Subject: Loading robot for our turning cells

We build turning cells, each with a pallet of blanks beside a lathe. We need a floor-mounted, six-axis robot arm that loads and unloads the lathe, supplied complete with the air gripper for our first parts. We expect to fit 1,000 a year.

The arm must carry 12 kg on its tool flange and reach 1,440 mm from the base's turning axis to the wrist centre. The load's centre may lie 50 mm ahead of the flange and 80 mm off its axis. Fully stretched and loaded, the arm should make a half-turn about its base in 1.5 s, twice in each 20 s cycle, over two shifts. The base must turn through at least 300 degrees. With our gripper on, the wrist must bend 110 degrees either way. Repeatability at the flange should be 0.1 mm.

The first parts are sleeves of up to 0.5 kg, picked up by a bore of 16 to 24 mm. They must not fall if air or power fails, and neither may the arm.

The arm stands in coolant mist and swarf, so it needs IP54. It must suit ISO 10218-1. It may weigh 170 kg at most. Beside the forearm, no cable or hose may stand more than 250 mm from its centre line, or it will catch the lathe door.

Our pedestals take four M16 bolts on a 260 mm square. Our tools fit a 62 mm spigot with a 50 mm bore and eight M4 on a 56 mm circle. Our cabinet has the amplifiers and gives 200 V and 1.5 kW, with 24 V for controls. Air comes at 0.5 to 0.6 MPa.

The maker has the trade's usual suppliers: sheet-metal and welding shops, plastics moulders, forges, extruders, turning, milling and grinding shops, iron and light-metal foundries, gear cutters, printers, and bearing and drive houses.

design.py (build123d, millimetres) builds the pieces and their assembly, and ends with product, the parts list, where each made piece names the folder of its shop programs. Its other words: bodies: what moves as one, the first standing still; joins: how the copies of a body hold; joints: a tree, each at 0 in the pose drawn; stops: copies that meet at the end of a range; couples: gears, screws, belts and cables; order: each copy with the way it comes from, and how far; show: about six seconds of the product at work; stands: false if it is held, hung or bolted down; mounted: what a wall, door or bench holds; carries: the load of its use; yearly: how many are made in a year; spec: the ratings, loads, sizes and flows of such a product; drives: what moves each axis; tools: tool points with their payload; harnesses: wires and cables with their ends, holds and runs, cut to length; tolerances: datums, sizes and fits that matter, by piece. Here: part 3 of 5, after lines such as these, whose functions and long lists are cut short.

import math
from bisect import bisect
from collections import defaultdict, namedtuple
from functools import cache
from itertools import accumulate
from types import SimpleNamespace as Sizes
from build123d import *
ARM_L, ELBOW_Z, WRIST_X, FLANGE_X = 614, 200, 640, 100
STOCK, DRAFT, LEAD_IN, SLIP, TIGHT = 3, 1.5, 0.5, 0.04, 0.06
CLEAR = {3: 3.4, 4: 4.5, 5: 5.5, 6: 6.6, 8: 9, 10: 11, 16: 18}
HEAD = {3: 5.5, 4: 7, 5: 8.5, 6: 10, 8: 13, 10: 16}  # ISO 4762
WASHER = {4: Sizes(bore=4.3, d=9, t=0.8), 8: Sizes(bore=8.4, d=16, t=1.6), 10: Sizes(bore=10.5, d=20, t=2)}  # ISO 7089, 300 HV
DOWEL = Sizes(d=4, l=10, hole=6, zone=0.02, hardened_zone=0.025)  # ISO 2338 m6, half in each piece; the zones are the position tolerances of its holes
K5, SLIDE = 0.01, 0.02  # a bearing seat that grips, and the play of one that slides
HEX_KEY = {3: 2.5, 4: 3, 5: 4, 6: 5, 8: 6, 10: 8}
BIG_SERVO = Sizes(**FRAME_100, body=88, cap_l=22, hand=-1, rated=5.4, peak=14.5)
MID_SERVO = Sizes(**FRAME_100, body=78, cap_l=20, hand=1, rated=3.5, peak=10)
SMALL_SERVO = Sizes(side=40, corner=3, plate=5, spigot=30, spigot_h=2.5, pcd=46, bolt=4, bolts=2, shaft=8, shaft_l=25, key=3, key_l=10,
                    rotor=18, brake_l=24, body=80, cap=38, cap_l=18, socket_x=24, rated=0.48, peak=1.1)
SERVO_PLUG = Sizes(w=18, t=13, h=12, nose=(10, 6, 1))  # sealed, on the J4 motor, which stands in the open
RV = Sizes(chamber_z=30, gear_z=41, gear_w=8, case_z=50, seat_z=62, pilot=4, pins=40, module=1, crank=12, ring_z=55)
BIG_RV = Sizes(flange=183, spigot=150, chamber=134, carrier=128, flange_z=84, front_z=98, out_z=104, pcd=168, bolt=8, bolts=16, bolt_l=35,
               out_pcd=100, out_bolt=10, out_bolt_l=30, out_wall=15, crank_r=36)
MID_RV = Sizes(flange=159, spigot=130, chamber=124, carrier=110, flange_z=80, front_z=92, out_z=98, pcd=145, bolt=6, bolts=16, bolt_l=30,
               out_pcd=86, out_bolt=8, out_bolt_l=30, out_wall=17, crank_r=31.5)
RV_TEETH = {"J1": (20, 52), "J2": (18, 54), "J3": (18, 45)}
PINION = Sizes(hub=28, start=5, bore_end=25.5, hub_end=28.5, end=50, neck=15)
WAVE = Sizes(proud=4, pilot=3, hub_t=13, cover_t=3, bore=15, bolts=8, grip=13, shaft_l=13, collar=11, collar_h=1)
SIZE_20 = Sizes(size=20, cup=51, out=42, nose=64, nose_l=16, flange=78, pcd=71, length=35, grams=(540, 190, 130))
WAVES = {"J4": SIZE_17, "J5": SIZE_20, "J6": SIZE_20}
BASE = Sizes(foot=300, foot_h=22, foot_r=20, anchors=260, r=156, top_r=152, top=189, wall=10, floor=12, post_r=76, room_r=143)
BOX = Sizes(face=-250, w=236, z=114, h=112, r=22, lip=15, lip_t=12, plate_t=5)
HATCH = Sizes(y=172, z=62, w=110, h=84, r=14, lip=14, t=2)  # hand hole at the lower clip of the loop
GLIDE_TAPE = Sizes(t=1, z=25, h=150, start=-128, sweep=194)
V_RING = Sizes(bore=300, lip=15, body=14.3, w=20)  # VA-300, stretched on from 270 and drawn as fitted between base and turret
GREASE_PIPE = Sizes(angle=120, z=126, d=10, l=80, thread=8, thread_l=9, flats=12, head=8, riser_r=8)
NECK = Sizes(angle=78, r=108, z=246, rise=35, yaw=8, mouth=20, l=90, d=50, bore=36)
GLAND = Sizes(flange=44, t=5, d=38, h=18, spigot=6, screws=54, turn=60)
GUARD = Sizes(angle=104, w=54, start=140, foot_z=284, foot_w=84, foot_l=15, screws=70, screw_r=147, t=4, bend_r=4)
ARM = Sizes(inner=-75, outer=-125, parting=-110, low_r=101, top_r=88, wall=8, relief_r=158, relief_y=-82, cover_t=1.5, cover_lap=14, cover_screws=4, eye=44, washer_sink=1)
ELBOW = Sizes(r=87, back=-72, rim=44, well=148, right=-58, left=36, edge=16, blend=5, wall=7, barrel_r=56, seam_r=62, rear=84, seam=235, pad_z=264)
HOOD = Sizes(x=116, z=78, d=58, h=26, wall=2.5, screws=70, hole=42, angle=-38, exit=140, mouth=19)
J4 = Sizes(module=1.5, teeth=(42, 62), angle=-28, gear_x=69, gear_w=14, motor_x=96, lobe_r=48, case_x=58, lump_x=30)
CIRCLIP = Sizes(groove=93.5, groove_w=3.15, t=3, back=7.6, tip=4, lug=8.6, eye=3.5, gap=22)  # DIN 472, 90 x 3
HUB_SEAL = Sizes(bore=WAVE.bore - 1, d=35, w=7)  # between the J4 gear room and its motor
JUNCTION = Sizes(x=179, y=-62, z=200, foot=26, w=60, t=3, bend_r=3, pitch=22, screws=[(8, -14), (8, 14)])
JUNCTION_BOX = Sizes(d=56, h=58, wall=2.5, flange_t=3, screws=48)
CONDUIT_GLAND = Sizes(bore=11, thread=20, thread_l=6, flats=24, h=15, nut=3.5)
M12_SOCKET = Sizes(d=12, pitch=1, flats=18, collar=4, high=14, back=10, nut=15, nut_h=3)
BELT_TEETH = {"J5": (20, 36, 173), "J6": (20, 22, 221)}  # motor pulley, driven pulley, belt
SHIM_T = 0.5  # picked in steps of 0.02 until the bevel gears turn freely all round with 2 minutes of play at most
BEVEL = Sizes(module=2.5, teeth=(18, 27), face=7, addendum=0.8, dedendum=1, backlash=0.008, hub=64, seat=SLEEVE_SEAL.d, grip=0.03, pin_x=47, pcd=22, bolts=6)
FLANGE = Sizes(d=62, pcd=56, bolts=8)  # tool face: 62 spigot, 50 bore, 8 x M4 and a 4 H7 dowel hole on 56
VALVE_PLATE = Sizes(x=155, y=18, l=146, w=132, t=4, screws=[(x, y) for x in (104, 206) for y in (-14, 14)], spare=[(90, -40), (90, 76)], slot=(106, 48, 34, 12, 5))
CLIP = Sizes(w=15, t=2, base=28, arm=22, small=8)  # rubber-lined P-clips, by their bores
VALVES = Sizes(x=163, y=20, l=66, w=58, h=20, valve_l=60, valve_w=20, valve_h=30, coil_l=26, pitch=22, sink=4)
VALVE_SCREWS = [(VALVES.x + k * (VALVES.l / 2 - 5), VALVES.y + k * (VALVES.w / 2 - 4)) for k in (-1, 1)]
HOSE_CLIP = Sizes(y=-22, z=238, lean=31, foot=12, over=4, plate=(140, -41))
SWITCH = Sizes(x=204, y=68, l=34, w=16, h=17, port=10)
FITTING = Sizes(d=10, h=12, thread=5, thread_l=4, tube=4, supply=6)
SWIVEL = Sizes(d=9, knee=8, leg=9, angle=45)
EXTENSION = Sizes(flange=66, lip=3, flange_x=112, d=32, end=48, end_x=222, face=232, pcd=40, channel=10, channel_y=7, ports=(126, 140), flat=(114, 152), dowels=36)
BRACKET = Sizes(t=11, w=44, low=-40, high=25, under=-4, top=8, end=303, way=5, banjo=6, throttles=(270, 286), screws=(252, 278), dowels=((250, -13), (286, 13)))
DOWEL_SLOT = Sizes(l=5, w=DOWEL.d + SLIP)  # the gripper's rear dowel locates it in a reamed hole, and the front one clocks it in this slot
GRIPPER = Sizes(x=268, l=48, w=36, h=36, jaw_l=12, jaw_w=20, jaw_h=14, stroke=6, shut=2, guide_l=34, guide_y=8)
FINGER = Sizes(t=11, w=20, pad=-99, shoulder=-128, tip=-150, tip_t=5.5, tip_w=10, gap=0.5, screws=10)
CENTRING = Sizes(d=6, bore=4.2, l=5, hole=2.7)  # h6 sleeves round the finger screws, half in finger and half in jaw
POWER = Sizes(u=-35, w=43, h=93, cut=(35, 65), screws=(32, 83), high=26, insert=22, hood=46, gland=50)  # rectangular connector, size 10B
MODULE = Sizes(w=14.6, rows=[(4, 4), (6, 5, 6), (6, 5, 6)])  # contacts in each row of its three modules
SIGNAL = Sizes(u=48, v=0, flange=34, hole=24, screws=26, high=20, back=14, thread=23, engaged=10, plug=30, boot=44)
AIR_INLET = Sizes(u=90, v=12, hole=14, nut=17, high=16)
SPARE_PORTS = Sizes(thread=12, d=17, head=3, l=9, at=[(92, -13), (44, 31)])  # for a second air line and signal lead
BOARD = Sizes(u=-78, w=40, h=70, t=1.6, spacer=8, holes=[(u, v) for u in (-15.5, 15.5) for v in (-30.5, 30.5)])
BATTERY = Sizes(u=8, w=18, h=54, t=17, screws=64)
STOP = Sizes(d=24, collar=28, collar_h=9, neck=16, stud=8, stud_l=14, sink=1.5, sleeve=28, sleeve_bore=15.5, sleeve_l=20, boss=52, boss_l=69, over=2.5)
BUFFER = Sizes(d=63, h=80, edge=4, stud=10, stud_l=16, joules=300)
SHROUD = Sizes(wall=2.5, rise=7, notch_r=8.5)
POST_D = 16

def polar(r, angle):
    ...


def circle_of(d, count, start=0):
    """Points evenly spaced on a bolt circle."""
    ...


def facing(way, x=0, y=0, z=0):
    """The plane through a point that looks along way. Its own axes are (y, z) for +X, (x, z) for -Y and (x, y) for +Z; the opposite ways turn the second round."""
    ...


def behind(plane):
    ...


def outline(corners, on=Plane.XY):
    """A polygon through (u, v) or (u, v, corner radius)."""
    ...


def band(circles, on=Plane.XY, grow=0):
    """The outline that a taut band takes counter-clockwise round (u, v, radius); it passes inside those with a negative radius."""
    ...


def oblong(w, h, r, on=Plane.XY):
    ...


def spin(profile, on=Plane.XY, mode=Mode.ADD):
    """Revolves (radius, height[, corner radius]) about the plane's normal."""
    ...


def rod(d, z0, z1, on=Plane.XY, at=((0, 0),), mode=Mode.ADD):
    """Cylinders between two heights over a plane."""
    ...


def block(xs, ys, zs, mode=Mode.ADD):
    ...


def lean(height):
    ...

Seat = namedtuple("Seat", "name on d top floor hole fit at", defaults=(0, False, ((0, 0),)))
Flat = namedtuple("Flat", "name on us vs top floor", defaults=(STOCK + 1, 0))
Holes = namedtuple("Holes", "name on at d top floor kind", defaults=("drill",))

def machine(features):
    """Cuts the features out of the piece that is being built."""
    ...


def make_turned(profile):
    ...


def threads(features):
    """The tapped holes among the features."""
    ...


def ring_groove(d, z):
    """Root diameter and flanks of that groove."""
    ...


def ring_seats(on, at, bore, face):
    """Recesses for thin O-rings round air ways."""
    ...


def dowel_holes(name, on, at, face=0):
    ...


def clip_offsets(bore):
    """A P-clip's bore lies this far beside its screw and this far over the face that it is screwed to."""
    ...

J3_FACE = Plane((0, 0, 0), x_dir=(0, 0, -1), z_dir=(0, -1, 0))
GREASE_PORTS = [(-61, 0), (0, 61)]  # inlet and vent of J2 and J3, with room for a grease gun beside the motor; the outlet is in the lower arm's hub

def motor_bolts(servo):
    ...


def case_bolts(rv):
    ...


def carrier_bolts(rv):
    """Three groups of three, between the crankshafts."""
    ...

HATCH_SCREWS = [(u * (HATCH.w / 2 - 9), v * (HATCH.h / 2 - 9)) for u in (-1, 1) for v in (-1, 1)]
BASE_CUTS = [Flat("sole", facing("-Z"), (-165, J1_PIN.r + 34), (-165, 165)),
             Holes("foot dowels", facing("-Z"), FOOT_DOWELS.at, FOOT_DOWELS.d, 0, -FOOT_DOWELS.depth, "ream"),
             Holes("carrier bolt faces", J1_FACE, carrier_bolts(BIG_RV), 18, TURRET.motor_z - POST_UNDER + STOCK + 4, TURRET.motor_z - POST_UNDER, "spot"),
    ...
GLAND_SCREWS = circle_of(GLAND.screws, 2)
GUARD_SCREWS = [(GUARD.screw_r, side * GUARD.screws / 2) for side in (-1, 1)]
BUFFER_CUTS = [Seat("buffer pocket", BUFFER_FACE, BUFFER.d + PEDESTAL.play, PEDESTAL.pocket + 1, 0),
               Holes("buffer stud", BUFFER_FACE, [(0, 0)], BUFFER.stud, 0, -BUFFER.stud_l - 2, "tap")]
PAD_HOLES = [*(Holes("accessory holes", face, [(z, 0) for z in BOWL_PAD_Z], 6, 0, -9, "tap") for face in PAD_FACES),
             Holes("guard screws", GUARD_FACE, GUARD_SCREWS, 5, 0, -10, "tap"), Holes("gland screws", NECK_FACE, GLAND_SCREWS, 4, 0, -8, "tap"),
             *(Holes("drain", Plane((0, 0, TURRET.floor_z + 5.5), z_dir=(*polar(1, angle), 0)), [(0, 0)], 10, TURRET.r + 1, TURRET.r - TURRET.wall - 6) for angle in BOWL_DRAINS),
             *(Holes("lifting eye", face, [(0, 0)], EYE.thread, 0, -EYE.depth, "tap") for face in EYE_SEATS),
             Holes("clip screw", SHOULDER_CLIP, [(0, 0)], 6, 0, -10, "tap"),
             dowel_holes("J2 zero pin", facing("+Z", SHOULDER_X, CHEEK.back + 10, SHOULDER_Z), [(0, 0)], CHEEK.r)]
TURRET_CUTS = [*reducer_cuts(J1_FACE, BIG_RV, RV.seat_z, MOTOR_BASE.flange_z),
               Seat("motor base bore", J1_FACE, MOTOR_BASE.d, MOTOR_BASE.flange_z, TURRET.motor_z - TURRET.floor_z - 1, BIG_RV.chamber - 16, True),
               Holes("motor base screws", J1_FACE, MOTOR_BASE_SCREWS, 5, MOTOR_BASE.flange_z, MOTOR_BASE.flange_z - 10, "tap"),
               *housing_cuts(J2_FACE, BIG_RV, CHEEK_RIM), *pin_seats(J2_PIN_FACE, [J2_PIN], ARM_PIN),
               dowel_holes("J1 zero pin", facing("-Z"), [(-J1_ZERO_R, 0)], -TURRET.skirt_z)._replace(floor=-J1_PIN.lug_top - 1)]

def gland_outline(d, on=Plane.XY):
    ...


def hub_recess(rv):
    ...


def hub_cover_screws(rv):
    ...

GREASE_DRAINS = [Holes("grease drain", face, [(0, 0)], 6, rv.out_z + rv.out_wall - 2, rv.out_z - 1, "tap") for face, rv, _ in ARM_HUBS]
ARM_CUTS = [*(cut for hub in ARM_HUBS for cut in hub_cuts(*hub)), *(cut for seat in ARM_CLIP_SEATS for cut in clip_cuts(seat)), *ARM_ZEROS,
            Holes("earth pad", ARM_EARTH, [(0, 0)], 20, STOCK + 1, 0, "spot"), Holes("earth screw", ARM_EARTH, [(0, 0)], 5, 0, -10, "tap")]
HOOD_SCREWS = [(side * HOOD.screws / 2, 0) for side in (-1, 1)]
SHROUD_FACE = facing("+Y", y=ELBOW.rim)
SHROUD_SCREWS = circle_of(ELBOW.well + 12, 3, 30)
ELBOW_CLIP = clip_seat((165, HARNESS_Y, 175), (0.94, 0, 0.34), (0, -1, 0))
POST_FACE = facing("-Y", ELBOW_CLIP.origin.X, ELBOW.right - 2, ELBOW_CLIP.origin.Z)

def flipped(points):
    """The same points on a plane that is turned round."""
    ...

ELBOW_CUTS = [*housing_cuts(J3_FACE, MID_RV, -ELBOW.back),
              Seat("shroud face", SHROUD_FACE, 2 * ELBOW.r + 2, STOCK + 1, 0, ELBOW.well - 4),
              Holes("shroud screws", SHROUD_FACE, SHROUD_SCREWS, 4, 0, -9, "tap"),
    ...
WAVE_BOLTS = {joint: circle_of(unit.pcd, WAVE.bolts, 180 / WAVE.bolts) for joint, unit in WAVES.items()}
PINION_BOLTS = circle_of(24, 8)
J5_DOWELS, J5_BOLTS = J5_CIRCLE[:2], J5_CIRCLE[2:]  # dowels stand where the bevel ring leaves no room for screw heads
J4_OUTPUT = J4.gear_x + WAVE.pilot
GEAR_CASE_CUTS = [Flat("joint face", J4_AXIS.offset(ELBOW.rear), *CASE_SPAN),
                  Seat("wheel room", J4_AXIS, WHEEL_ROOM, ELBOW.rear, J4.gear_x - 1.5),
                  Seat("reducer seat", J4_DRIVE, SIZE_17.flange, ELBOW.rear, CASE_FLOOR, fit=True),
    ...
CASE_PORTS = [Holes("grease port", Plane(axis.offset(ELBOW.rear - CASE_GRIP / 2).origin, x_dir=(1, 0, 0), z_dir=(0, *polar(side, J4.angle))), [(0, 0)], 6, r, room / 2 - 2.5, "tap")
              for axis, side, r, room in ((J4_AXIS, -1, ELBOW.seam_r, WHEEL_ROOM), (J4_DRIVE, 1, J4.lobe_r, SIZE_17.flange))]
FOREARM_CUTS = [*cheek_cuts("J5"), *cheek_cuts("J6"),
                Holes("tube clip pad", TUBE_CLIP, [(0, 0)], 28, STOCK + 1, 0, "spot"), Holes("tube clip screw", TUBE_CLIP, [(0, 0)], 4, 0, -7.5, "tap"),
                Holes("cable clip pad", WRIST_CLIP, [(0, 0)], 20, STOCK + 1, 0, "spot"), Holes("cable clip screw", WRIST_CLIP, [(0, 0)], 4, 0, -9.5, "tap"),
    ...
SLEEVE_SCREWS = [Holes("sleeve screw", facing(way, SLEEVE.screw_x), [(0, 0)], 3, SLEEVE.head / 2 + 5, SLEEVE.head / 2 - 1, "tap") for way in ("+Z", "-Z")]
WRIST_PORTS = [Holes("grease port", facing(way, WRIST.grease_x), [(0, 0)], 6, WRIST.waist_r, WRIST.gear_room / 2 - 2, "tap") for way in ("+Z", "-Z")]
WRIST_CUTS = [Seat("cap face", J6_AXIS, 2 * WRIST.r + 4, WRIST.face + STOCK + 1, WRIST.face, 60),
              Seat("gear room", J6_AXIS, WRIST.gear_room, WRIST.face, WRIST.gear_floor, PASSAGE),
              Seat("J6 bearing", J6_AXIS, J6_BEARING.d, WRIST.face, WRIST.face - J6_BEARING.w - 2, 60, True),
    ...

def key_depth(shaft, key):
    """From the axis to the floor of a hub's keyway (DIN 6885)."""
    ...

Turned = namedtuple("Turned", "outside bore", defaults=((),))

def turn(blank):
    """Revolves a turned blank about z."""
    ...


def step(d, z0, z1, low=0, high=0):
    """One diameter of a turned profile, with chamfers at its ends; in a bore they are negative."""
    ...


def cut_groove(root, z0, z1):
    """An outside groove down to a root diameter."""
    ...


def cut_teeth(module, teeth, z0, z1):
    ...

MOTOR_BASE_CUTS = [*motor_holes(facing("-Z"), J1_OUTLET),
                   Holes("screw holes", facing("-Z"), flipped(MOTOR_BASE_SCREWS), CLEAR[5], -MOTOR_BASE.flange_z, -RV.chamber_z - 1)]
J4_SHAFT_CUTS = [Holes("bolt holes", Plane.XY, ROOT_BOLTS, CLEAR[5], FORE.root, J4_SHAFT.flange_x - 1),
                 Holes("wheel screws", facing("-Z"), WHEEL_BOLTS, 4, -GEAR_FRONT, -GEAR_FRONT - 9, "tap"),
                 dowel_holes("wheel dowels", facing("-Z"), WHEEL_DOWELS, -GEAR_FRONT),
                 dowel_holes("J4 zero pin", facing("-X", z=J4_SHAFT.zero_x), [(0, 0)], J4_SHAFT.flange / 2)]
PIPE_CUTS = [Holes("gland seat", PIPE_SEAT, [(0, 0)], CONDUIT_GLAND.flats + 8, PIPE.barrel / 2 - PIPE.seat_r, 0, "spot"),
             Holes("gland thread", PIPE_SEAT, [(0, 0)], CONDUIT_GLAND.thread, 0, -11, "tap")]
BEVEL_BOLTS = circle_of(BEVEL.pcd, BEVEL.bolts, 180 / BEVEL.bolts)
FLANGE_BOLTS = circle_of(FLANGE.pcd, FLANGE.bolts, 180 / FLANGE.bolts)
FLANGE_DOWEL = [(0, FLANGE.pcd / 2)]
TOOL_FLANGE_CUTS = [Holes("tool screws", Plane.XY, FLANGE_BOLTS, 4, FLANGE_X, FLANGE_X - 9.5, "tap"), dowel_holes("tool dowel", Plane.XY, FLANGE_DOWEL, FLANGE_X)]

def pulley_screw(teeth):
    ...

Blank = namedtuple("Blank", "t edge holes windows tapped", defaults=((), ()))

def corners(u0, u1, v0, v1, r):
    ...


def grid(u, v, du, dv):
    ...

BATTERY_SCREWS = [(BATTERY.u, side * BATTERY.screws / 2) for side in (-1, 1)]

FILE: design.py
SWITCH_SCREWS = [(SWITCH.x + k * (SWITCH.l / 2 - 6), SWITCH.y) for k in (-1, 1)]
VALVE_PLATE_BLANK = Blank(VALVE_PLATE.t, corners(VALVE_PLATE.x - VALVE_PLATE.l / 2, VALVE_PLATE.x + VALVE_PLATE.l / 2,
                                                 VALVE_PLATE.y - VALVE_PLATE.w / 2, VALVE_PLATE.y + VALVE_PLATE.w / 2, 4),
                          [(CLEAR[5], VALVE_PLATE.screws), (CLEAR[6], VALVE_PLATE.spare)], [VALVE_PLATE.slot],
                          [Holes("valve screws", Plane.XY, VALVE_SCREWS, 4, VALVE_PLATE.t, -1.5, "tap"),
                           Holes("switch screws", Plane.XY, SWITCH_SCREWS, 3, VALVE_PLATE.t, -1.5, "tap")])
HATCH_COVER = Blank(HATCH.t, corners(-HATCH.w / 2, HATCH.w / 2, -HATCH.h / 2, HATCH.h / 2, HATCH.r), [(CLEAR[5], HATCH_SCREWS)])
BEVEL_SHIM = Blank(SHIM_T, SIZE_20.flange, [(SIZE_20.nose + 0.4, [(0, 0)]), (CLEAR[3], WAVE_BOLTS["J6"])])


def hub_cover_blank(rv):
    return Blank(ARM.cover_t, hub_recess(rv) + 2 * ARM.cover_lap, [(CLEAR[4], hub_cover_screws(rv))])


GUARD_LEGS = [(18, 90), (28, 45), (20, 45), (72, 0)]  # flat length and the bend after it, from the foot


def bent_strip(start, legs, t, bend_r):
    """The edge of a strip whose first leg lies on z = 0."""
    with BuildSketch(Plane.XZ) as strip:
        with BuildLine():
            ends = []
            for lift in (0, t):
                at, heading, r = Vector(start, lift), 0, bend_r + t - lift
                for length, bend in legs:
                    at = Line(at, at + Vector(polar(length, heading))) @ 1
                    if bend:
                        at = JernArc(at, polar(1, heading), r, bend) @ 1
                    heading += bend
                ends.append(at)
            Line(*ends)
            Line((start, 0), (start, t))
        make_face()
    return strip.sketch


def make_cable_guard():
    with BuildPart() as guard:
        extrude(bent_strip(GUARD.start, GUARD_LEGS, GUARD.t, GUARD.bend_r), GUARD.w / 2, both=True)
        block((GUARD.start, GUARD.start + GUARD.foot_l), (-GUARD.foot_w / 2, GUARD.foot_w / 2), (0, GUARD.t))
        ears = guard.edges().filter_by(Axis.Z).group_by(Axis.Y)
        fillet(ears[0] + ears[-1], 3)
        rod(CLEAR[5], 0, GUARD.t, at=GUARD_SCREWS, mode=Mode.SUBTRACT)
    return guard.part


JUNCTION_LEGS = [(JUNCTION.foot, 90), (JUNCTION.w, 0)]
JUNCTION_BACK = facing("+X", JUNCTION.foot + JUNCTION.bend_r + JUNCTION.t, 0, JUNCTION.bend_r + JUNCTION.t + JUNCTION.w / 2)
SOCKET_FACE = behind(JUNCTION_BACK).offset(JUNCTION.t)
SOCKET_PLACES, JUNCTION_SCREWS = (grid(0, 0, pitch, pitch) for pitch in (JUNCTION.pitch, JUNCTION_BOX.screws))
JUNCTION_CUTS = [Holes("sockets", JUNCTION_BACK, SOCKET_PLACES, M12_SOCKET.d + 0.2, 0, -JUNCTION.t - 1), Holes("box screws", JUNCTION_BACK, JUNCTION_SCREWS, 3, 0, -JUNCTION.t - 1.5, "tap")]


def make_socket_bracket():
    with BuildPart() as bracket:
        extrude(bent_strip(0, JUNCTION_LEGS, JUNCTION.t, JUNCTION.bend_r), JUNCTION.w / 2, both=True)
        rod(CLEAR[4], 0, JUNCTION.t, at=JUNCTION.screws, mode=Mode.SUBTRACT)
        machine(JUNCTION_CUTS)
    return bracket.part


# ================================================================ mouldings
def hood_dome(wall=0):
    r, h = HOOD.d / 2 - wall, HOOD.h - wall
    return [(0, 0), (r, 0), (r - 2, h, 16 - wall), (0, h)]

def make_cable_hood(hollow=True):
    with BuildPart() as hood:
        ears = [(HOOD.screws / 2, 0, 7), (0, 0, HOOD.d / 2 + 1.5), (-HOOD.screws / 2, 0, 7), (0, 0, HOOD.d / 2 + 1.5)]
        extrude(band(ears), HOOD.wall, dir=(0, 0, 1))
        spin(hood_dome())
        rod(CLEAR[4], 0, HOOD.wall, at=HOOD_SCREWS, mode=Mode.SUBTRACT)
        if hollow:
            spin(hood_dome(HOOD.wall), mode=Mode.SUBTRACT)
            mouth = Plane(x_dir=(*polar(1, HOOD.exit + 90), 0), z_dir=(*polar(1, HOOD.exit), 0), origin=(0, 0, 0))
            extrude(outline([(-12, -1), (12, -1), (9, HOOD.mouth, 6), (-9, HOOD.mouth, 6)], mouth), HOOD.d, dir=mouth.z_dir, mode=Mode.SUBTRACT)
    return hood.part


def junction_cup(wall=0):
    r, h = JUNCTION_BOX.d / 2 - wall, JUNCTION_BOX.h - wall
    return [(0, 0), (r, 0), (r - lean(h), h, 8 - wall), (0, h)]


def make_junction_box(hollow=True):
    box = JUNCTION_BOX
    with BuildPart() as cup:
        extrude(oblong(JUNCTION.w, JUNCTION.w, 4), box.flange_t, taper=DRAFT)
        spin(junction_cup())
        rod(CLEAR[3], 0, box.flange_t, at=JUNCTION_SCREWS, mode=Mode.SUBTRACT)
        if hollow:
            spin(junction_cup(box.wall), mode=Mode.SUBTRACT)
            rod(CONDUIT_GLAND.thread + 0.3, 0, box.h, mode=Mode.SUBTRACT)
    return cup.part


def shroud_line(lift):
    """The shroud's underside, or its face a wall higher, from the rim inward."""
    r = ELBOW.well / 2 + lift * 0.4
    return [(ELBOW.r - 1, lift), (r - 1, lift, 4 - lift), (r - 8, SHROUD.rise + lift, 4 + lift), (0, SHROUD.rise + lift)]


def make_motor_shroud():
    with BuildPart() as shroud:
        spin(shroud_line(0) + shroud_line(SHROUD.wall)[::-1])
        extrude(oblong(MID_SERVO.side + 2, MID_SERVO.side + 2, MID_SERVO.corner + 1), 12, taper=-1, mode=Mode.SUBTRACT)
        for port in (SHROUD_FACE.to_local_coords(behind(J3_FACE).from_local_coords(p)) for p in GREASE_PORTS):  # notches for the grease gun
            extrude(band([(0, 0, SHROUD.notch_r), (port.X, port.Y, SHROUD.notch_r)]), 12, dir=(0, 0, 1), taper=-1, mode=Mode.SUBTRACT)
        rod(CLEAR[4], 0, SHROUD.wall, at=SHROUD_SCREWS, mode=Mode.SUBTRACT)
    return shroud.part


# ================================================================ stop, post and tooling
STUD_RELIEF = Sizes(d=6.2, w=2.5)
TOMMY_HOLE = Holes("tommy hole", facing("+X", z=STOP.collar_h / 2), [(0, 0)], 4, STOP.collar / 2, STOP.collar / 2 - 5)


def stop_pin_blank(pin):
    sleeve_z = pin.free - STOP.sleeve_l - 2
    return Turned([*step(STOP.stud, -pin.seat - STOP.stud_l, -pin.seat, 1), *step(STOP.d - SLIDE, -pin.seat, 0, 1), *step(STOP.collar, 0, STOP.collar_h, 0, LEAD_IN),
                   *step(pin.stem, STOP.collar_h, sleeve_z, -2)[:-1] * (pin.stem > STOP.neck), *step(STOP.neck, sleeve_z, pin.free, -1, 1)])


def stud_relief(pin):
    return STUD_RELIEF.d, -pin.seat - STUD_RELIEF.w, -pin.seat


def make_stop_pin(pin):
    with BuildPart() as piece:
        turn(stop_pin_blank(pin))
        cut_groove(*stud_relief(pin))
        machine([TOMMY_HOLE])
    return piece.part


POST_L = round(POST_FACE.origin.Y - ELBOW_CLIP.origin.Y, 1)
HARNESS_POST = Turned([*step(8, -12, 0, 1), *step(POST_D, 0, POST_L, LEAD_IN, LEAD_IN)])
POST_CUTS = [Holes("clip screw", Plane.XY, [(0, 0)], 6, POST_L, POST_L - 10, "tap"), Holes("tommy hole", facing("+X", z=12), [(0, 0)], 5, POST_D / 2, -POST_D / 2)]


def make_harness_post():
    with BuildPart() as post:
        turn(HARNESS_POST)
        cut_groove(STUD_RELIEF.d, -STUD_RELIEF.w, 0)
        machine(POST_CUTS)
    return post.part


BRACKET_SCREWS = circle_of(EXTENSION.pcd, 4, 45)
AIR_WAYS = [side * EXTENSION.channel_y for side in (1, -1)]  # open and close
CHANNELS = [(u, 0) for u in AIR_WAYS]
PORT_FACE = EXTENSION.d / 2 - 7
BRACKET_DOWELS = circle_of(EXTENSION.dowels, 2, 90)
EXTENSION_BLANK = Turned([*step(EXTENSION.flange, FLANGE_X - EXTENSION.lip, EXTENSION.flange_x, LEAD_IN, 1), *step(EXTENSION.d, EXTENSION.flange_x, EXTENSION.end_x),
                          *step(EXTENSION.end, EXTENSION.end_x, EXTENSION.face, 0, LEAD_IN)])
EXTENSION_CUTS = [Seat("flange pilot", facing("-Z"), FLANGE.d, EXTENSION.lip - FLANGE_X, -FLANGE_X, fit=True),
                  Holes("flange screws", facing("-Z"), FLANGE_BOLTS, CLEAR[4], -FLANGE_X, -EXTENSION.flange_x - 0.5),
                  Holes("bracket screws", Plane.XY, BRACKET_SCREWS, 4, EXTENSION.face, EXTENSION.end_x - 1.5, "tap"),
                  ring_seats(Plane.XY, CHANNELS, EXTENSION.channel, EXTENSION.face),
                  dowel_holes("flange dowel", facing("-Z"), flipped(FLANGE_DOWEL), -FLANGE_X), dowel_holes("bracket dowels", Plane.XY, BRACKET_DOWELS, EXTENSION.face),
                  Flat("port flat", facing("+Y", y=PORT_FACE), (-EXTENSION.d / 2, EXTENSION.d / 2), sorted(-z for z in EXTENSION.flat), EXTENSION.d / 2 - PORT_FACE + 0.5),
                  *(cut for u, z in zip(AIR_WAYS, EXTENSION.ports) for cut in (
                      Holes("air way", Plane.XY, [(u, 0)], EXTENSION.channel, EXTENSION.face, z - 3),
                      Holes("port", facing("+Y", u, 0, z), [(0, 0)], FITTING.thread, PORT_FACE, 2.5, "tap")))]


def make_tool_extension():
    with BuildPart() as extension:
        turn(EXTENSION_BLANK)
        machine(EXTENSION_CUTS)
    return extension.part


BRACKET_BACK = EXTENSION.face + BRACKET.t
BRACKET_SIDE = [(EXTENSION.face, BRACKET.low), (BRACKET_BACK, BRACKET.low), (BRACKET_BACK, BRACKET.under), (BRACKET.end, BRACKET.under),
                (BRACKET.end, BRACKET.top), (BRACKET_BACK, BRACKET.top), (BRACKET_BACK, BRACKET.high), (EXTENSION.face, BRACKET.high)]
BRACKET_NOSE = facing("+X", BRACKET.end, 0, (BRACKET.top + BRACKET.under) / 2)
THROTTLES = list(zip(BRACKET.throttles, AIR_WAYS))
GRIPPER_SCREWS = [(x, 0) for x in BRACKET.screws]
SLOT_FACE = Plane((*BRACKET.dowels[1], BRACKET.under), x_dir=Vector(BRACKET.dowels[1]) - Vector(BRACKET.dowels[0]), z_dir=(0, 0, -1))
BRACKET_CUTS = [Holes("extension screws", facing("-X", EXTENSION.face), BRACKET_SCREWS, CLEAR[4], 0, -BRACKET.t - 0.5),
                *(Holes("air way", facing("-X", z=(BRACKET.top + BRACKET.under) / 2), [(y, 0)], BRACKET.way, -EXTENSION.face, -x) for x, y in THROTTLES),
                Holes("counterbores", facing("+X", BRACKET_BACK), BRACKET_SCREWS, 7.5, 0, -4, "spot"),
                ring_seats(Plane.XY, THROTTLES, BRACKET.banjo, BRACKET.top), ring_seats(facing("-Z"), flipped(THROTTLES), BRACKET.banjo, -BRACKET.under),
                dowel_holes("extension dowels", facing("-X", EXTENSION.face), BRACKET_DOWELS), dowel_holes("gripper dowel", facing("-Z"), flipped(BRACKET.dowels[:1]), -BRACKET.under),
                Holes("sensor fixing", BRACKET_NOSE, [(0, 0)], 5, 0, -9, "tap"),
                Holes("throttle holes", Plane.XY, THROTTLES, BRACKET.banjo, BRACKET.top, BRACKET.under - 0.5),
                Holes("gripper screws", Plane.XY, GRIPPER_SCREWS, CLEAR[4], BRACKET.top, BRACKET.under - 0.5)]


def make_gripper_bracket(holes=BRACKET_CUTS):
    with BuildPart() as bracket:
        extrude(outline(BRACKET_SIDE, Plane.XZ), BRACKET.w / 2, both=True)
        machine(holes)
        with BuildSketch(SLOT_FACE):
            SlotOverall(DOWEL_SLOT.l, DOWEL_SLOT.w)
        extrude(amount=-DOWEL.hole, mode=Mode.SUBTRACT)
    return bracket.part


JAW_TOP = BRACKET.under - GRIPPER.h
FINGER_FACE = GRIPPER.shut + GRIPPER.jaw_l
FINGER_SIDE = [(FINGER_FACE, JAW_TOP - 1), (FINGER_FACE, FINGER.pad, 6), (FINGER.gap, FINGER.pad, 1), (FINGER.gap, FINGER.tip, 1), (FINGER.tip_t, FINGER.tip, 2),
               (FINGER.tip_t, FINGER.shoulder, 6), (FINGER_FACE + FINGER.t - 2, FINGER.shoulder, 2), (FINGER_FACE + FINGER.t, FINGER.pad, 20), (FINGER_FACE + FINGER.t, JAW_TOP - 1)]
FINGER_SCREWS = [(JAW_TOP - 8, side * FINGER.screws / 2) for side in (-1, 1)]
FINGER_CUTS = [Holes("jaw screws", behind(Plane.YZ), FINGER_SCREWS, CLEAR[4], -FINGER_FACE, -FINGER_FACE - FINGER.t - 0.5),
               Holes("centring sleeves", behind(Plane.YZ), FINGER_SCREWS, CENTRING.d, -FINGER_FACE, -FINGER_FACE - CENTRING.hole, "ream")]
TIP_FLATS = [Flat("side of the tip", facing(way), (-1, FINGER_FACE + FINGER.t), sorted(side * v for v in (FINGER.tip - 1, FINGER.shoulder)), FINGER.w / 2, FINGER.tip_w / 2)
             for way, side in (("+Z", 1), ("-Z", -1))]


def make_finger(holes=FINGER_CUTS + TIP_FLATS):
    """The two tips open inside a turned part's bore of 16 to 24"""
    with BuildPart() as finger:
        extrude(outline(FINGER_SIDE), FINGER.w / 2, both=True)
        machine(holes)
    return finger.part


def make_battery_board():
    with BuildPart() as board:
        extrude(oblong(BOARD.w, BOARD.h, 0), BOARD.t)
        rod(3.2, 0, BOARD.t, at=BOARD.holes, mode=Mode.SUBTRACT)
    return board.part


# ================================================================ bought drives
def servo_section(s, z):
    """The motor's body: a square, notched for its bolts."""
    notch, half = polar(s.pcd / 2, 45)[0] - HEAD[s.bolt] / 2 - 0.6, s.side / 2
    quarter = [(half, notch - s.side / 16, s.side / 20), (half - s.side / 16, notch, s.side / 40), (notch, notch, HEAD[s.bolt] / 2), (notch, half - s.side / 16, s.side / 40),
               (notch - s.side / 16, half, s.side / 20)]
    return outline([(c * u - n * v, n * u + c * v, r) for c, n in ((1, 0), (0, 1), (-1, 0), (0, -1)) for u, v, r in quarter], Plane.XY.offset(z))


def servo_sockets(s):
    """The mouths of the power and the encoder socket."""
    heights = (s.brake_l / 2 - s.body, -s.body - s.cap_l / 2)
    if s is SMALL_SERVO:
        return [Plane((s.socket_x, 0, z), x_dir=(0, 1, 0), z_dir=(1, 0, 0)) for z in heights]
    return [Plane((x, -s.hand * y, z), x_dir=(1, 0, 0), z_dir=(0, s.hand, 0)) for x, y, z in zip((s.socket_x, s.cap / 2 + 9), (s.socket_y, s.socket_y - 12), heights)]


def make_servo_stator(s):
    with BuildPart() as stator:
        extrude(oblong(s.side, s.side, s.corner), -s.plate)
        extrude(servo_section(s, -s.plate), s.body - s.brake_l - s.plate, dir=(0, 0, -1))
        turn(Turned(step(s.spigot - SLIP, 0, s.spigot_h, 0, LEAD_IN)))
        rod(CLEAR[s.bolt], -s.plate, 0, at=motor_bolts(s), mode=Mode.SUBTRACT)
        rod(s.rotor + 2, -s.body, -s.plate, mode=Mode.SUBTRACT)
        rod(s.shaft + 4 + 0.06, -s.plate, s.spigot_h, mode=Mode.SUBTRACT)
    return stator.part


def make_servo_brake(s):
    with BuildPart() as brake:
        extrude(servo_section(s, -s.body), s.brake_l, dir=(0, 0, 1))
        mouth = servo_sockets(s)[0]
        extrude(oblong(16, 12, 1, mouth) if s is SMALL_SERVO else oblong(26, 21, 5, mouth), -6 if s is SMALL_SERVO else -14)
        if s is SMALL_SERVO:
            extrude(oblong(*SERVO_PLUG.nose, mouth), -3, mode=Mode.SUBTRACT)
        rod(s.rotor + 10, 6 - s.body, 11 - s.body, mode=Mode.SUBTRACT)
        rod(s.shaft + 0.06, -s.body, 0, mode=Mode.SUBTRACT)
    return brake.part


def make_servo_encoder(s):
    with BuildPart() as encoder:
        mouth = servo_sockets(s)[1]
        if s is SMALL_SERVO:
            extrude(servo_section(s, -s.body), s.cap_l, dir=(0, 0, -1))
            extrude(oblong(16, 9, 1, mouth), -6)
            extrude(oblong(*SERVO_PLUG.nose, mouth), -3, mode=Mode.SUBTRACT)
        else:
            spin([(0, -s.body), (s.cap / 2, -s.body), (s.cap / 2 - 1, -s.body - s.cap_l, 4), (0, -s.body - s.cap_l)])
            extrude(oblong(30, 16, 4, Plane(Pos(-6) * mouth.location)), -14)
        rod(s.rotor + 4, -s.body - s.cap_l + 5, -s.body, mode=Mode.SUBTRACT)
    return encoder.part


def make_servo_plug():
    """Its two captive screws are left off"""
    with BuildPart() as plug:
        extrude(oblong(SERVO_PLUG.w, SERVO_PLUG.t, 2), SERVO_PLUG.h - 4)
        rod(SERVO_PLUG.t - 3, 0, SERVO_PLUG.h)
        extrude(oblong(*(size + SLIP for size in SERVO_PLUG.nose)), -3)
    return plug.part


def add_key(s, z0, z1):
    block((0, key_depth(s.shaft, s.key) - 0.2), (0.01 - s.key / 2, s.key / 2 - 0.01), (z0, z1))


def make_servo_rotor(s):
    """Keyed shaft, magnets, brake disc and code disc."""
    with BuildPart() as rotor:
        turn(Turned([*step(s.rotor, -s.body - 6, -s.body - 4), *step(s.shaft, -s.body - 4, 6.1 - s.body), *step(s.rotor + 8, 6.1 - s.body, 10.9 - s.body),
                     *step(s.shaft, 10.9 - s.body, s.brake_l - s.body + 2), *step(s.rotor, s.brake_l - s.body + 2, -s.plate - 2),
                     *step(s.shaft + 4, -s.plate - 2, PINION.start), *step(s.shaft - SLIP / 2, PINION.start, s.shaft_l, 0, LEAD_IN)]))
        add_key(s, s.shaft_l - 1 - s.key_l, s.shaft_l - 1)
        if s is not SMALL_SERVO:
            machine([shaft_thread(s)])
    return rotor.part


def shaft_thread(s):
    return Holes("pinion screw", Plane.XY, [(0, 0)], 5, s.shaft_l, s.shaft_l - 12, "tap")


def make_reducer_case(rv):
    with BuildPart() as case:
        turn(Turned([*step(rv.spigot - SLIP, RV.case_z, RV.seat_z, LEAD_IN), *step(rv.flange, RV.seat_z, rv.flange_z, LEAD_IN, LEAD_IN),
                     *step(rv.spigot, rv.flange_z, rv.front_z, 0, 1)],
                    [*step(rv.carrier + SLIP, RV.case_z, RV.seat_z), *step(rv.carrier + 10, RV.seat_z, rv.flange_z), *step(rv.carrier + SLIP, rv.flange_z, rv.front_z)]))
        cut_groove(*ring_groove(rv.spigot, RV.ring_z))
        rod(CLEAR[rv.bolt], RV.seat_z, rv.flange_z, at=case_bolts(rv), mode=Mode.SUBTRACT)
    return case.part


def carrier_threads(rv):
    return Holes("output bolts", Plane.XY, carrier_bolts(rv), rv.out_bolt, rv.out_z, rv.out_z - 18, "tap")


def make_reducer_carrier(rv):
    """Both flanges, with the two cycloid discs between them drawn as one plain ring"""
    with BuildPart() as carrier:
        turn(Turned([*step(rv.carrier - SLIP, RV.case_z, RV.seat_z + SLIP), *step(rv.carrier + 9, RV.seat_z + SLIP, rv.flange_z - SLIP),
                     *step(rv.carrier - SLIP, rv.flange_z - SLIP, rv.out_z, 0, LEAD_IN)], step(24, RV.case_z, rv.out_z)))
        cranks = circle_of(2 * rv.crank_r, 3)
        rod(RV.crank + 0.06, RV.case_z, rv.out_z, at=cranks, mode=Mode.SUBTRACT)
        rod(RV.crank + 11, RV.seat_z, rv.flange_z, at=cranks, mode=Mode.SUBTRACT)
        rod(RV.crank + 10, rv.front_z - 2, rv.out_z, at=cranks, mode=Mode.SUBTRACT)
        machine([carrier_threads(rv)])
    return carrier.part


def make_crankshaft(rv, teeth):
    """Spur gear and two eccentrics, half a turn apart."""
    middle = (RV.seat_z + rv.flange_z) / 2
    with BuildPart() as crank:
        rod(RV.module * (teeth + 2), RV.gear_z, RV.gear_z + RV.gear_w)
        cut_teeth(RV.module, teeth, RV.gear_z - 1, RV.case_z)
        rod(RV.crank, RV.gear_z - 3, rv.front_z - 3)
        rod(RV.crank + 8, RV.seat_z + SLIP, middle, at=[(1.2, 0)])
        rod(RV.crank + 8, middle, rv.flange_z - SLIP, at=[(-1.2, 0)])
    return crank.part


def wave_threads(joint):
    return Holes("output screws", Plane.XY, {"J4": PINION_BOLTS, "J5": J5_BOLTS, "J6": BEVEL_BOLTS}[joint], 4, 0, -10.5, "tap")


def wave_race(r):
    """The crossed-roller bearing's row, as a ridge."""
    return [(r, -WAVE.proud - 7.5), (r + 3, -WAVE.proud - 4.5), (r, -WAVE.proud - 1.5), (r, -WAVE.proud)]


def make_wave_case(joint):
    """Circular spline, outer race of the crossed-roller bearing and input cover. The J4 unit is screwed from the front."""
    unit = WAVES[joint]
    r, floor = unit.cup / 2 + SLIP, WAVE.cover_t - unit.length
    with BuildPart() as case:
        turn(Turned([*step(unit.flange - SLIP, -unit.length, -unit.nose_l, LEAD_IN, LEAD_IN), *step(unit.nose - SLIDE, -unit.nose_l, -WAVE.proud, 0, LEAD_IN)],
                    [*step(WAVE.collar + SLIP, -unit.length, floor), (r, floor), *wave_race(r)]))
        rod(CLEAR[3], -unit.length, -unit.nose_l, at=WAVE_BOLTS[joint], mode=Mode.SUBTRACT)
        rod(6, *((WAVE.grip - unit.length, -unit.nose_l) if joint == "J4" else (-unit.length, -unit.nose_l - WAVE.grip)), at=WAVE_BOLTS[joint], mode=Mode.SUBTRACT)
    return case.part


def make_flexspline(joint):
    """Output flange with the inner race and the thin cup."""
    unit = WAVES[joint]
    r, rim = (unit.cup - SLIP) / 2, WAVE.cover_t + 1 - unit.length
    with BuildPart() as cup:
        turn(Turned([(r, rim), *wave_race(r), *step(unit.out - K5, -WAVE.proud, 0, 0, 0.3)], [*step(unit.cup - 2, rim, -WAVE.hub_t), *step(WAVE.bore, -WAVE.hub_t, 0)]))
        machine([wave_threads(joint), *[dowel_holes("dowel holes", Plane.XY, J5_DOWELS)] * (joint == "J5")])
    return cup.part


def make_wave_generator(joint):
    """At J4 with a keyed hub through the output; else with a keyed input shaft that runs in the cover and in the output flange."""
    s, unit = SMALL_SERVO, WAVES[joint]
    back = WAVE.cover_t + SLIP - unit.length
    with BuildPart() as generator:
        rod(unit.cup - 2.1, back + 1, back + 8)
        rod(WAVE.bore + 3, back, -WAVE.hub_t - SLIP)
        if joint == "J4":
            bore = [J4.motor_x - J4_OUTPUT - z for z in (s.shaft_l + 2, PINION.start + 1)]
            turn(Turned(step(HUB_SEAL.bore, back, bore[1], 0, 1)))
            rod(WAVE.collar - SLIP / 2, 0.5 - unit.length, back)
            rod(s.shaft, *bore, mode=Mode.SUBTRACT)
            block((0, key_depth(s.shaft, s.key)), (-s.key / 2, s.key / 2), bore, Mode.SUBTRACT)
        else:
            tip = -unit.length - WAVE.shaft_l
            rod(WAVE.bore - 2 * SLIP, back, -WAVE.hub_t / 2)
            rod(WAVE.collar - SLIP / 2, -unit.length - WAVE.collar_h, back)
            rod(s.shaft - SLIP / 2, tip, back)
            add_key(s, tip + 0.5, tip + 0.5 + s.key_l)
    return generator.part


# ================================================================ other bought parts
def make_bearing_ring(b, outer):
    """One ring of a bearing; the rolling row is a ridge on the inner one."""
    r, ridge = (b.bore + b.d) / 4 + SLIP * outer, (b.d - b.bore) / 12
    race = [(r + 0.8 * (outer or -1), 0), (r + 0.8 * (outer or -1), 1), (r, 1), (r, b.w / 2 - ridge), (r + ridge, b.w / 2), (r, b.w / 2 + ridge),
            (r, b.w - 1), (r + 0.8 * (outer or -1), b.w - 1), (r + 0.8 * (outer or -1), b.w)]
    with BuildPart() as ring:
        turn(Turned(step(b.d - SLIDE, 0, b.w, 0.3, 0.3), race) if outer else Turned(race, step(b.bore, 0, b.w, -0.5, -0.5)))
    return ring.part


def make_lip_seal(seal, oversize=0):
    """The lip is drawn as it lies on the shaft, without its spring"""
    r, big, w = seal.bore / 2, (seal.d + oversize) / 2, seal.w
    t = min(1, (big - r) / 3.5)
    with BuildPart() as ring:
        spin([(r + t / 2, 0), (big - 0.4 * t, 0), (big, 0.4), (big, w - 0.4), (big - 0.4 * t, w), (big - t, w), (big - t, 1.2), (r + 1.6 * t, 1.2), (r + 1.4 * t, w - 1),
              (r, w - 1), (r, w - 2)])
    return ring.part


def make_o_ring(bore, cord):
    with BuildPart() as ring:
        Torus((bore + cord) / 2, cord / 2)
    return ring.part


def make_screw(d, length, button=False):
    """ISO 4762, or ISO 7380 with a button head."""
    top = 0.55 * d if button else d
    with BuildPart() as screw:
        head = [(0.95 * d, 0), (0.95 * d, 0.08 * d), (0.8 * d, 0.28 * d), (0.45 * d, top)] if button else step(HEAD[d], 0, top, 0, d / 12)
        turn(Turned([*step(d, -length, 0, min(0.12 * d, 0.6)), *head]))
        with BuildSketch(Plane.XY.offset(top)):
            RegularPolygon(0.3 * d if button else HEX_KEY[d] / 2, 6, major_radius=False)
        extrude(amount=-0.55 * top, mode=Mode.SUBTRACT)
    return screw.part


def make_washer(d):
    with BuildPart() as washer:
        turn(Turned(step(WASHER[d].d, 0, WASHER[d].t), step(WASHER[d].bore, 0, WASHER[d].t)))
    return washer.part


def make_set_screw(d, length):
    with BuildPart() as screw:
        turn(Turned(step(d, -length, 0, min(0.12 * d, 0.6))))
        with BuildSketch():
            RegularPolygon(d / 4, 6, major_radius=False)
        extrude(amount=-0.5 * d, mode=Mode.SUBTRACT)
    return screw.part


def make_grease_nipple():
    """DIN 71412 A, M6."""
    with BuildPart() as nipple:
        spin([(0, -5), *step(6, -5, 3, 0.6), (2.2, 4), (2.2, 5.5), (3.6, 7.5, 1.5), (2, 10), (0, 10)])
        with BuildSketch():
            RegularPolygon(3.5, 6, major_radius=False)
        extrude(amount=3)
    return nipple.part


def make_grease_pipe():
    p = GREASE_PIPE
    with BuildPart() as pipe:
        with BuildSketch(Plane.XY.offset(p.l)):
            RegularPolygon(p.flats / 2, 6, major_radius=False)
        extrude(amount=p.head)
        turn(Turned([*step(p.thread, -p.thread_l, 0, 0.6), *step(p.d, 0, p.l, LEAD_IN)]))
        rod(4, -p.thread_l, p.l + p.head, mode=Mode.SUBTRACT)
        rod(6, p.l, p.l + p.head, mode=Mode.SUBTRACT)
    return pipe.part


def make_dowel(d, length):
    with BuildPart() as dowel:
        turn(Turned(step(d, 0, length, d / 10, d / 10)))
    return dowel.part


def make_p_clip(bore, screw):
    """Its screw stands on the origin; the bundle runs along x."""
    aside, over = clip_offsets(bore)
    with BuildPart() as clip:
        rod(bore + 2 * CLIP.t, -CLIP.w / 2, CLIP.w / 2, Plane.YZ, [(aside, over)])
        extrude(outline([(-CLIP.w / 2, -7, 5), (CLIP.w / 2, -7, 5), (CLIP.w / 2, aside - 1), (-CLIP.w / 2, aside - 1)]), CLIP.t, dir=(0, 0, 1))
        rod(bore, -CLIP.w, CLIP.w, Plane.YZ, [(aside, over)], Mode.SUBTRACT)
        rod(CLEAR[screw], 0, CLIP.t, mode=Mode.SUBTRACT)
    return clip.part


STOP_SLEEVE = Turned(step(STOP.sleeve, -STOP.sleeve_l, 0), step(STOP.sleeve_bore, -STOP.sleeve_l, 0))
CENTRING_SLEEVE = Turned(step(CENTRING.d, -CENTRING.l / 2, CENTRING.l / 2, 0.3, 0.3), step(CENTRING.bore, -CENTRING.l / 2, CENTRING.l / 2))


def make_buffer():
    """Its steel foot and stud are drawn in one with the pad"""
    return make_turned([(0, -BUFFER.stud_l), *step(BUFFER.stud, -BUFFER.stud_l, 0, 0.6), (BUFFER.d / 2, 0), (BUFFER.d / 2, BUFFER.h, BUFFER.edge), (0, BUFFER.h)])


def make_circlip():
    c, r = CIRCLIP, CIRCLIP.groove / 2
    eyes = [polar(r - c.lug / 2 - 0.1, side * c.gap) for side in (-1, 1)]
    with BuildPart() as ring:
        with BuildSketch():
            Circle(r)
            with Locations(((c.back - c.tip) / 2, 0)):
                Circle(r - (c.back + c.tip) / 2, mode=Mode.SUBTRACT)
            Polygon((0, 0), polar(2 * r, -c.gap), polar(2 * r, c.gap), align=None, mode=Mode.SUBTRACT)
            with Locations(eyes):
                Circle(c.lug / 2)
                Circle(c.eye / 2, mode=Mode.SUBTRACT)
        extrude(amount=c.t)
    return ring.part


def make_conduit_gland():
    """Its two halves and the slit rubber insert are drawn as one"""
    g = CONDUIT_GLAND
    with BuildPart() as gland:
        with BuildSketch():
            RegularPolygon(g.flats / 2, 6, major_radius=False, rotation=30)
        extrude(amount=6)
        turn(Turned([*step(g.thread, -g.thread_l, 0, LEAD_IN), *step(g.flats - 2, 0, g.h, 0, 2)]))
        spin([(0, -g.thread_l), *step(g.bore, -g.thread_l, g.h, -3, -1), (0, g.h)], mode=Mode.SUBTRACT)
    return gland.part


def make_v_ring():
    r, v = V_RING.bore / 2, V_RING
    return make_turned([(r, 0), (r + 6, 0), (r + 9, 10), (r + 4, 12), (r + v.lip, v.w - 2), (r + v.lip - 1, v.w), (r + v.lip - 2, v.w), (r, v.body)])


def make_glide_tape():
    g, r = GLIDE_TAPE, BASE.room_r - SLIDE
    with BuildPart() as tape:
        revolve(outline([(r - g.t, g.z), (r, g.z), (r, g.z + g.h), (r - g.t, g.z + g.h)], Plane.XZ), Axis.Z, g.sweep)
    return tape.part


def make_gland():
    """Its two halves and the slit rubber insert are drawn as one"""
    with BuildPart() as gland:
        extrude(gland_outline(GLAND.flange), GLAND.t, dir=(0, 0, 1))
        turn(Turned([*step(NECK.bore - 2, -GLAND.spigot, 0, 1), *step(GLAND.d, 0, GLAND.h, 0, 2)]))
        rod(CLIP.base + 1, -GLAND.spigot, GLAND.h, mode=Mode.SUBTRACT)
        rod(CLEAR[4], 0, GLAND.t, at=GLAND_SCREWS, mode=Mode.SUBTRACT)
    return gland.part


def make_m12_socket():
    s = M12_SOCKET
    with BuildPart() as socket:
        with BuildSketch():
            RegularPolygon(s.flats / 2, 6, major_radius=False)
        extrude(amount=s.collar)
        turn(Turned(step(s.d, -s.back, s.high, LEAD_IN, LEAD_IN)))
    return socket.part


def make_hose_clip():
    with BuildPart() as clip:
        extrude(oblong(HOSE_CLIP.foot, HOSE_CLIP.foot, 2), 1.5)
        rod(2 * HOSE_CLIP.over - 0.2, -3, 3, Plane.YZ, [(0, HOSE_CLIP.over)])
        rod(FITTING.supply, -HOSE_CLIP.foot, HOSE_CLIP.foot, Plane.YZ, [(0, HOSE_CLIP.over)], Mode.SUBTRACT)
    return clip.part

def make_spacer():
    """Hexagon spacer, M3 male and female."""
    with BuildPart() as spacer:
        with BuildSketch():
            RegularPolygon(2.75, 6, major_radius=False)
        extrude(amount=BOARD.spacer)
        rod(3, -BOX.plate_t, 0)
        rod(3, 1.5, BOARD.spacer, mode=Mode.SUBTRACT)
    return spacer.part


def make_battery():
    with BuildPart() as battery:
        extrude(oblong(BATTERY.w, BATTERY.h, 2), BATTERY.t)
        fillet(battery.edges().group_by(Axis.Z)[-1], 1.5)
        extrude(oblong(10, BATTERY.screws + 8, 3), 2)
        rod(CLEAR[3], 0, 2, at=[(0, v) for _, v in BATTERY_SCREWS], mode=Mode.SUBTRACT)
    return battery.part


def make_power_socket():
    with BuildPart() as socket:
        extrude(oblong(POWER.w, POWER.h, 4), 4)
        extrude(oblong(POWER.w - 2, POWER.cut[1] + 4, 5), POWER.high)
        extrude(oblong(POWER.cut[0] - 1, POWER.cut[1] - 1, 2, Plane.XY.offset(-POWER.insert)), POWER.insert + POWER.high + 8)
        with Locations([(0, (k - 1.5) * MODULE.w, -POWER.insert) for k in range(4)]):  # between the modules and the frame's earth terminals
            Box(POWER.cut[0], 0.6, 16, mode=Mode.SUBTRACT)
        rod(CLEAR[4], 0, 4, at=grid(0, 0, *POWER.screws), mode=Mode.SUBTRACT)
    return socket.part


def make_power_hood():
    with BuildPart() as hood:
        extrude(oblong(POWER.w, POWER.cut[1] + 6, 6), POWER.hood, taper=2)
        fillet(hood.edges().group_by(Axis.Z)[-1], 4)
        rod(26, 20, POWER.gland, facing("-Y", z=POWER.hood / 2 + 4))
        extrude(oblong(POWER.cut[0] - 1, POWER.cut[1] - 1, 2), 8, mode=Mode.SUBTRACT)
    return hood.part


def make_signal_socket():
    with BuildPart() as socket:
        extrude(oblong(SIGNAL.flange, SIGNAL.flange, 4), 3)
        rod(SIGNAL.hole, -SIGNAL.back, 0)
        rod(SIGNAL.thread, 0, SIGNAL.high)
        rod(CLEAR[3], 0, 3, at=grid(0, 0, SIGNAL.screws, SIGNAL.screws), mode=Mode.SUBTRACT)
    return socket.part


def make_signal_plug():
    with BuildPart() as plug:
        spin([(0, 0), (14.5, 0), (14.5, 16), (13, 18), (13, SIGNAL.plug + 12, 8), (0, SIGNAL.plug + 12)])
        boot = facing("-Y", z=SIGNAL.plug)
        spin([(0, 0), (11, 0), *((11 - k % 2 * 1.5, 16 + k * (SIGNAL.boot - 16) / 8) for k in range(9)), (0, SIGNAL.boot)], boot)
        rod(SIGNAL.thread, 0, SIGNAL.engaged, mode=Mode.SUBTRACT)
    return plug.part


def make_air_inlet():
    """Bulkhead push-in union; its nut is a piece of its own."""
    with BuildPart() as union:
        with BuildSketch():
            RegularPolygon(AIR_INLET.nut / 2, 6, major_radius=False)
        extrude(amount=4)
        rod(AIR_INLET.hole, -AIR_INLET.high, AIR_INLET.high - 3)
        rod(FITTING.d + 1, 0, AIR_INLET.high)
        rod(4, -AIR_INLET.high, AIR_INLET.high, mode=Mode.SUBTRACT)
    return union.part


def make_blanking_plug():
    p = SPARE_PORTS
    with BuildPart() as plug:
        turn(Turned([*step(p.thread, -p.l, 0, 0.8), *step(p.d, 0, p.head, 0, LEAD_IN)]))
        with BuildSketch(Plane.XY.offset(p.head)):
            RegularPolygon(3, 6, major_radius=False)
        extrude(amount=-6, mode=Mode.SUBTRACT)
    return plug.part


def make_lock_nut(d, flats, height):
    with BuildPart() as nut:
        with BuildSketch():
            RegularPolygon(flats / 2, 6, major_radius=False)
            Circle(d / 2, mode=Mode.SUBTRACT)
        extrude(amount=height)
    return nut.part


def make_fitting(tube):
    collar = FITTING.d + tube - FITTING.tube
    with BuildPart() as fitting:
        with BuildSketch():
            RegularPolygon(collar / 2, 6, major_radius=False)
        extrude(amount=5)
        turn(Turned([*step(FITTING.thread, -FITTING.thread_l, 0, 0.4), *step(collar - 0.5, 0, FITTING.h - 3), *step(collar - 3, FITTING.h - 3, FITTING.h - 2),
                     *step(collar, FITTING.h - 2, FITTING.h)]))
        rod(2.5, -FITTING.thread_l, FITTING.h, mode=Mode.SUBTRACT)
    return fitting.part


THROTTLE_NECK = BRACKET.top - BRACKET.under


def make_throttle():
    """Banjo bolt with a needle, its lock nut and knob; the bracket is its ring."""
    tip = -THROTTLE_NECK - FITTING.thread
    with BuildPart() as throttle:
        turn(Turned([*step(FITTING.thread, tip, 0, 0.4), *step(12, 0, 4, 0, LEAD_IN), *step(FITTING.d - 0.5, 4, 13), *step(4, 13, 22), *step(FITTING.d, 22, 30, LEAD_IN, LEAD_IN)]))
        for z, flats, height in ((4, FITTING.d, 5), (13, 7, 3)):
            with BuildSketch(Plane.XY.offset(z)):
                RegularPolygon(flats / 2, 6, major_radius=False)
            extrude(amount=height)
        rod(2.8, tip, 2 - THROTTLE_NECK / 2, mode=Mode.SUBTRACT)
        rod(2.5, 0, FITTING.thread, facing("-X", z=-THROTTLE_NECK / 2), mode=Mode.SUBTRACT)
    return throttle.part


SWIVEL_LEG = Pos(0, 0, SWIVEL.knee) * Rot(0, SWIVEL.angle, 0)


def make_elbow_fitting():
    with BuildPart() as fitting:
        with BuildSketch():
            RegularPolygon(FITTING.d / 2 + 0.7, 6)
        extrude(amount=3)
        turn(Turned([*step(FITTING.thread, -FITTING.thread_l, 0, 0.4), *step(SWIVEL.d - 1, 0, SWIVEL.knee)]))
        with Locations(SWIVEL_LEG):
            Sphere(SWIVEL.d / 2)
        rod(SWIVEL.d - 1, 0, SWIVEL.leg - 2, SWIVEL_LEG)
        rod(SWIVEL.d, SWIVEL.leg - 2, SWIVEL.leg, SWIVEL_LEG)  # release collar
        rod(2.5, -FITTING.thread_l, SWIVEL.knee + 1, mode=Mode.SUBTRACT)
        rod(3, -1, SWIVEL.leg, SWIVEL_LEG, mode=Mode.SUBTRACT)
    return fitting.part


VALVE_TOP = VALVES.h + VALVES.valve_h
VALVE_REAR = VALVES.x - (VALVES.valve_l + VALVES.coil_l) / 2
VALVE_ROWS = [VALVES.y + side * VALVES.pitch / 2 for side in (-1, 1)]
VALVE_PORTS = {"open": (172, VALVE_ROWS[0]), "close": (157, VALVE_ROWS[0]), "supply": (166, VALVE_ROWS[1]), "gauge": (140, VALVE_ROWS[1])}
VALVE_THREADS = Holes("ports", Plane.XY, list(VALVE_PORTS.values()), FITTING.thread, VALVE_TOP, VALVE_TOP - 6, "tap")


def make_valve_block():
    """Manifold with the gripper's 5/2 valve and a 3/2 dump valve."""
    v = VALVES
    with BuildPart() as valves:
        extrude(oblong(v.l, v.w, 2, facing("+Z", v.x, v.y)), v.h)
        for y in VALVE_ROWS:
            extrude(oblong(v.valve_l, v.valve_w, 1.5, facing("+Z", VALVE_REAR + v.valve_l / 2, y, v.h)), v.valve_h)
        rod(CLEAR[4], 0, v.h, at=VALVE_SCREWS, mode=Mode.SUBTRACT)
        rod(7.6, v.h - v.sink, v.h, at=VALVE_SCREWS, mode=Mode.SUBTRACT)
        machine([VALVE_THREADS])
    return valves.part


def make_valve_coil():
    with BuildPart() as coil:
        block((0, VALVES.coil_l), (-VALVES.valve_w / 2, VALVES.valve_w / 2), (0, VALVES.valve_h + 2))
        fillet(coil.edges().group_by(Axis.X)[-1], 2)
    return coil.part


def make_pressure_switch():
    with BuildPart() as switch:
        extrude(oblong(SWITCH.l, SWITCH.w, 2), SWITCH.h)
        rod(FITTING.d - 1, 0, SWITCH.l / 2 + SWITCH.port, facing("-X", z=SWITCH.h / 2))
        rod(CLEAR[3], 0, SWITCH.h, at=[(x - SWITCH.x, 0) for x, _ in SWITCH_SCREWS], mode=Mode.SUBTRACT)
    return switch.part


GRIPPER_THREADS = [Holes(name, Plane.XY, [(x - GRIPPER.x, y) for x, y in points], d, BRACKET.under, BRACKET.under - 10, "tap")
                   for name, points, d in (("mounting", GRIPPER_SCREWS, 4), ("ports", THROTTLES, FITTING.thread))]
JAW_GUIDE = [(4, (JAW_TOP - 1, JAW_TOP + 5)), (7, (JAW_TOP + 5, JAW_TOP + 12))]  # half width and heights of the neck and the runner


def make_gripper_body():
    g = GRIPPER
    with BuildPart() as body:
        extrude(oblong(g.l, g.w, 3, Plane.XY.offset(JAW_TOP)), g.h)
        for side in (-1, 1):  # the two guides lie side by side; their rollers are left off
            for half, heights in JAW_GUIDE:
                block([side * x for x in (FINGER_FACE - g.guide_l - SLIP, FINGER_FACE + g.stroke + SLIP)], [side * g.guide_y + k * (half + SLIP) for k in (-1, 1)],
                      (heights[0] - SLIP, heights[1] + SLIP), Mode.SUBTRACT)
        machine([*GRIPPER_THREADS, dowel_holes("dowel holes", Plane.XY, [(x - g.x, y) for x, y in BRACKET.dowels], BRACKET.under)])
    return body.part


JAW_THREADS = Holes("finger screws", Plane.YZ, [(v, u) for u, v in FINGER_SCREWS], 4, FINGER_FACE - CENTRING.l / 2, GRIPPER.shut, "tap")


def make_gripper_jaw():
    ends = (GRIPPER.shut, FINGER_FACE)
    with BuildPart() as jaw:
        for (half, heights), length in zip(JAW_GUIDE, (GRIPPER.jaw_l, GRIPPER.guide_l)):
            block((FINGER_FACE - length, FINGER_FACE), (GRIPPER.guide_y - half, GRIPPER.guide_y + half), heights)
        block(ends, (-GRIPPER.jaw_w / 2, GRIPPER.jaw_w / 2), (JAW_TOP - 1 - GRIPPER.jaw_h, JAW_TOP - 1))
        machine([JAW_THREADS, JAW_THREADS._replace(d=CENTRING.d, top=FINGER_FACE, floor=JAW_THREADS.top, kind="spot")])
    return jaw.part


# ================================================================ pieces
BLUE, BLACK, BRIGHT, ANODISED = "#2f7fdc paint", "#16161a paint", "zinc steel", "#1b1b1e anodised aluminium"
IRON, CAST_ALUMINIUM, ALUMINIUM = "cast iron", "aluminium A356", "aluminium 6061-T6"
GEAR_STEEL, ALLOY_STEEL, SHEET, PLATE = "case-hardening steel 16MnCr5", "alloy steel 42CrMo4", "steel DC01", "mild steel S235"
STAINLESS = "stainless steel 304"
MAIN = {"J1": (BIG_RV, BIG_SERVO, "Main"), "J2": (BIG_RV, BIG_SERVO, "Main"), "J3": (MID_RV, MID_SERVO, "Elbow")}
WAVE_RATIO = {"J4": 50, "J5": 50, "J6": 30}
WAVE_RATING = {"J4": "21 Nm, 44 Nm peak", "J5": "33 Nm, 73 Nm peak", "J6": "15 Nm, 27 Nm peak"}
RATIO = {**{joint: 1 + RV.pins * wheel / pinion for joint, (pinion, wheel) in RV_TEETH.items()},
         "J4": WAVE_RATIO["J4"] * J4.teeth[1] / J4.teeth[0],
         "J5": WAVE_RATIO["J5"] * BELT_TEETH["J5"][1] / BELT_TEETH["J5"][0],
         "J6": WAVE_RATIO["J6"] * BELT_TEETH["J6"][1] / BELT_TEETH["J6"][0] * BEVEL.teeth[1] / BEVEL.teeth[0]}
PIECES = {}


def thread(male, d, pitch, z0, z1):
    return {"male": male, "d": d, "pitch": pitch, "from": [0, 0, z0], "to": [0, 0, z1]}


def made(name, material, finish, features=(), *others):
    PIECES[name] = {"folder": name.lower().replace(" ", "_"), "material": material, "finish": finish, "threads": [*threads(features), *others]}


def bought(name, sold_as, material, finish, grams, tapped=()):
    PIECES[name] = {"bought": sold_as, "material": material, "finish": finish, "grams": grams, "threads": list(tapped)}


made("Base", IRON, BLUE, BASE_CUTS)
made("Turret", "ductile iron", BLUE, TURRET_CUTS + BUFFER_CUTS + PAD_HOLES)
made("Lower arm", CAST_ALUMINIUM, BLUE, ARM_CUTS + GREASE_DRAINS)
made("Elbow housing", CAST_ALUMINIUM, BLUE, ELBOW_CUTS)
made("Gear case", CAST_ALUMINIUM, BLUE, GEAR_CASE_CUTS + CASE_PORTS)
made("Forearm", CAST_ALUMINIUM, BLUE, FOREARM_CUTS)
made("Left forearm cover", CAST_ALUMINIUM, BLUE)
made("Right forearm cover", CAST_ALUMINIUM, BLUE)
made("Wrist body", CAST_ALUMINIUM, BLUE, WRIST_CUTS + SLEEVE_SCREWS + WRIST_PORTS)
made("Wrist sleeve", "stainless steel 420", "steel")
made("Guide pipe", "acetal (POM)", "black plastic", PIPE_CUTS)
made("Wrist cap", ALUMINIUM, BLUE)
made("Motor base", ALUMINIUM, BLUE, MOTOR_BASE_CUTS)
made("J4 pinion", ALLOY_STEEL, "steel")
made("J4 wheel", ALLOY_STEEL, "steel")
made("J4 backlash wheel", ALLOY_STEEL, "steel")
made("J4 shaft", "steel C45", "steel", J4_SHAFT_CUTS)
made("Preload spacer", "steel C45", "steel")
made("Cable bush", "acetal (POM)", "black plastic")
made("Bevel shim", STAINLESS, "steel")
made("Bevel pinion", ALLOY_STEEL, "steel")
made("Bevel ring", ALLOY_STEEL, "steel")
made("Tool flange", ALLOY_STEEL, "blackened steel", TOOL_FLANGE_CUTS)
made("Motor pulley", ALUMINIUM, "aluminium", [pulley_screw(BELT_TEETH["J5"][0])])
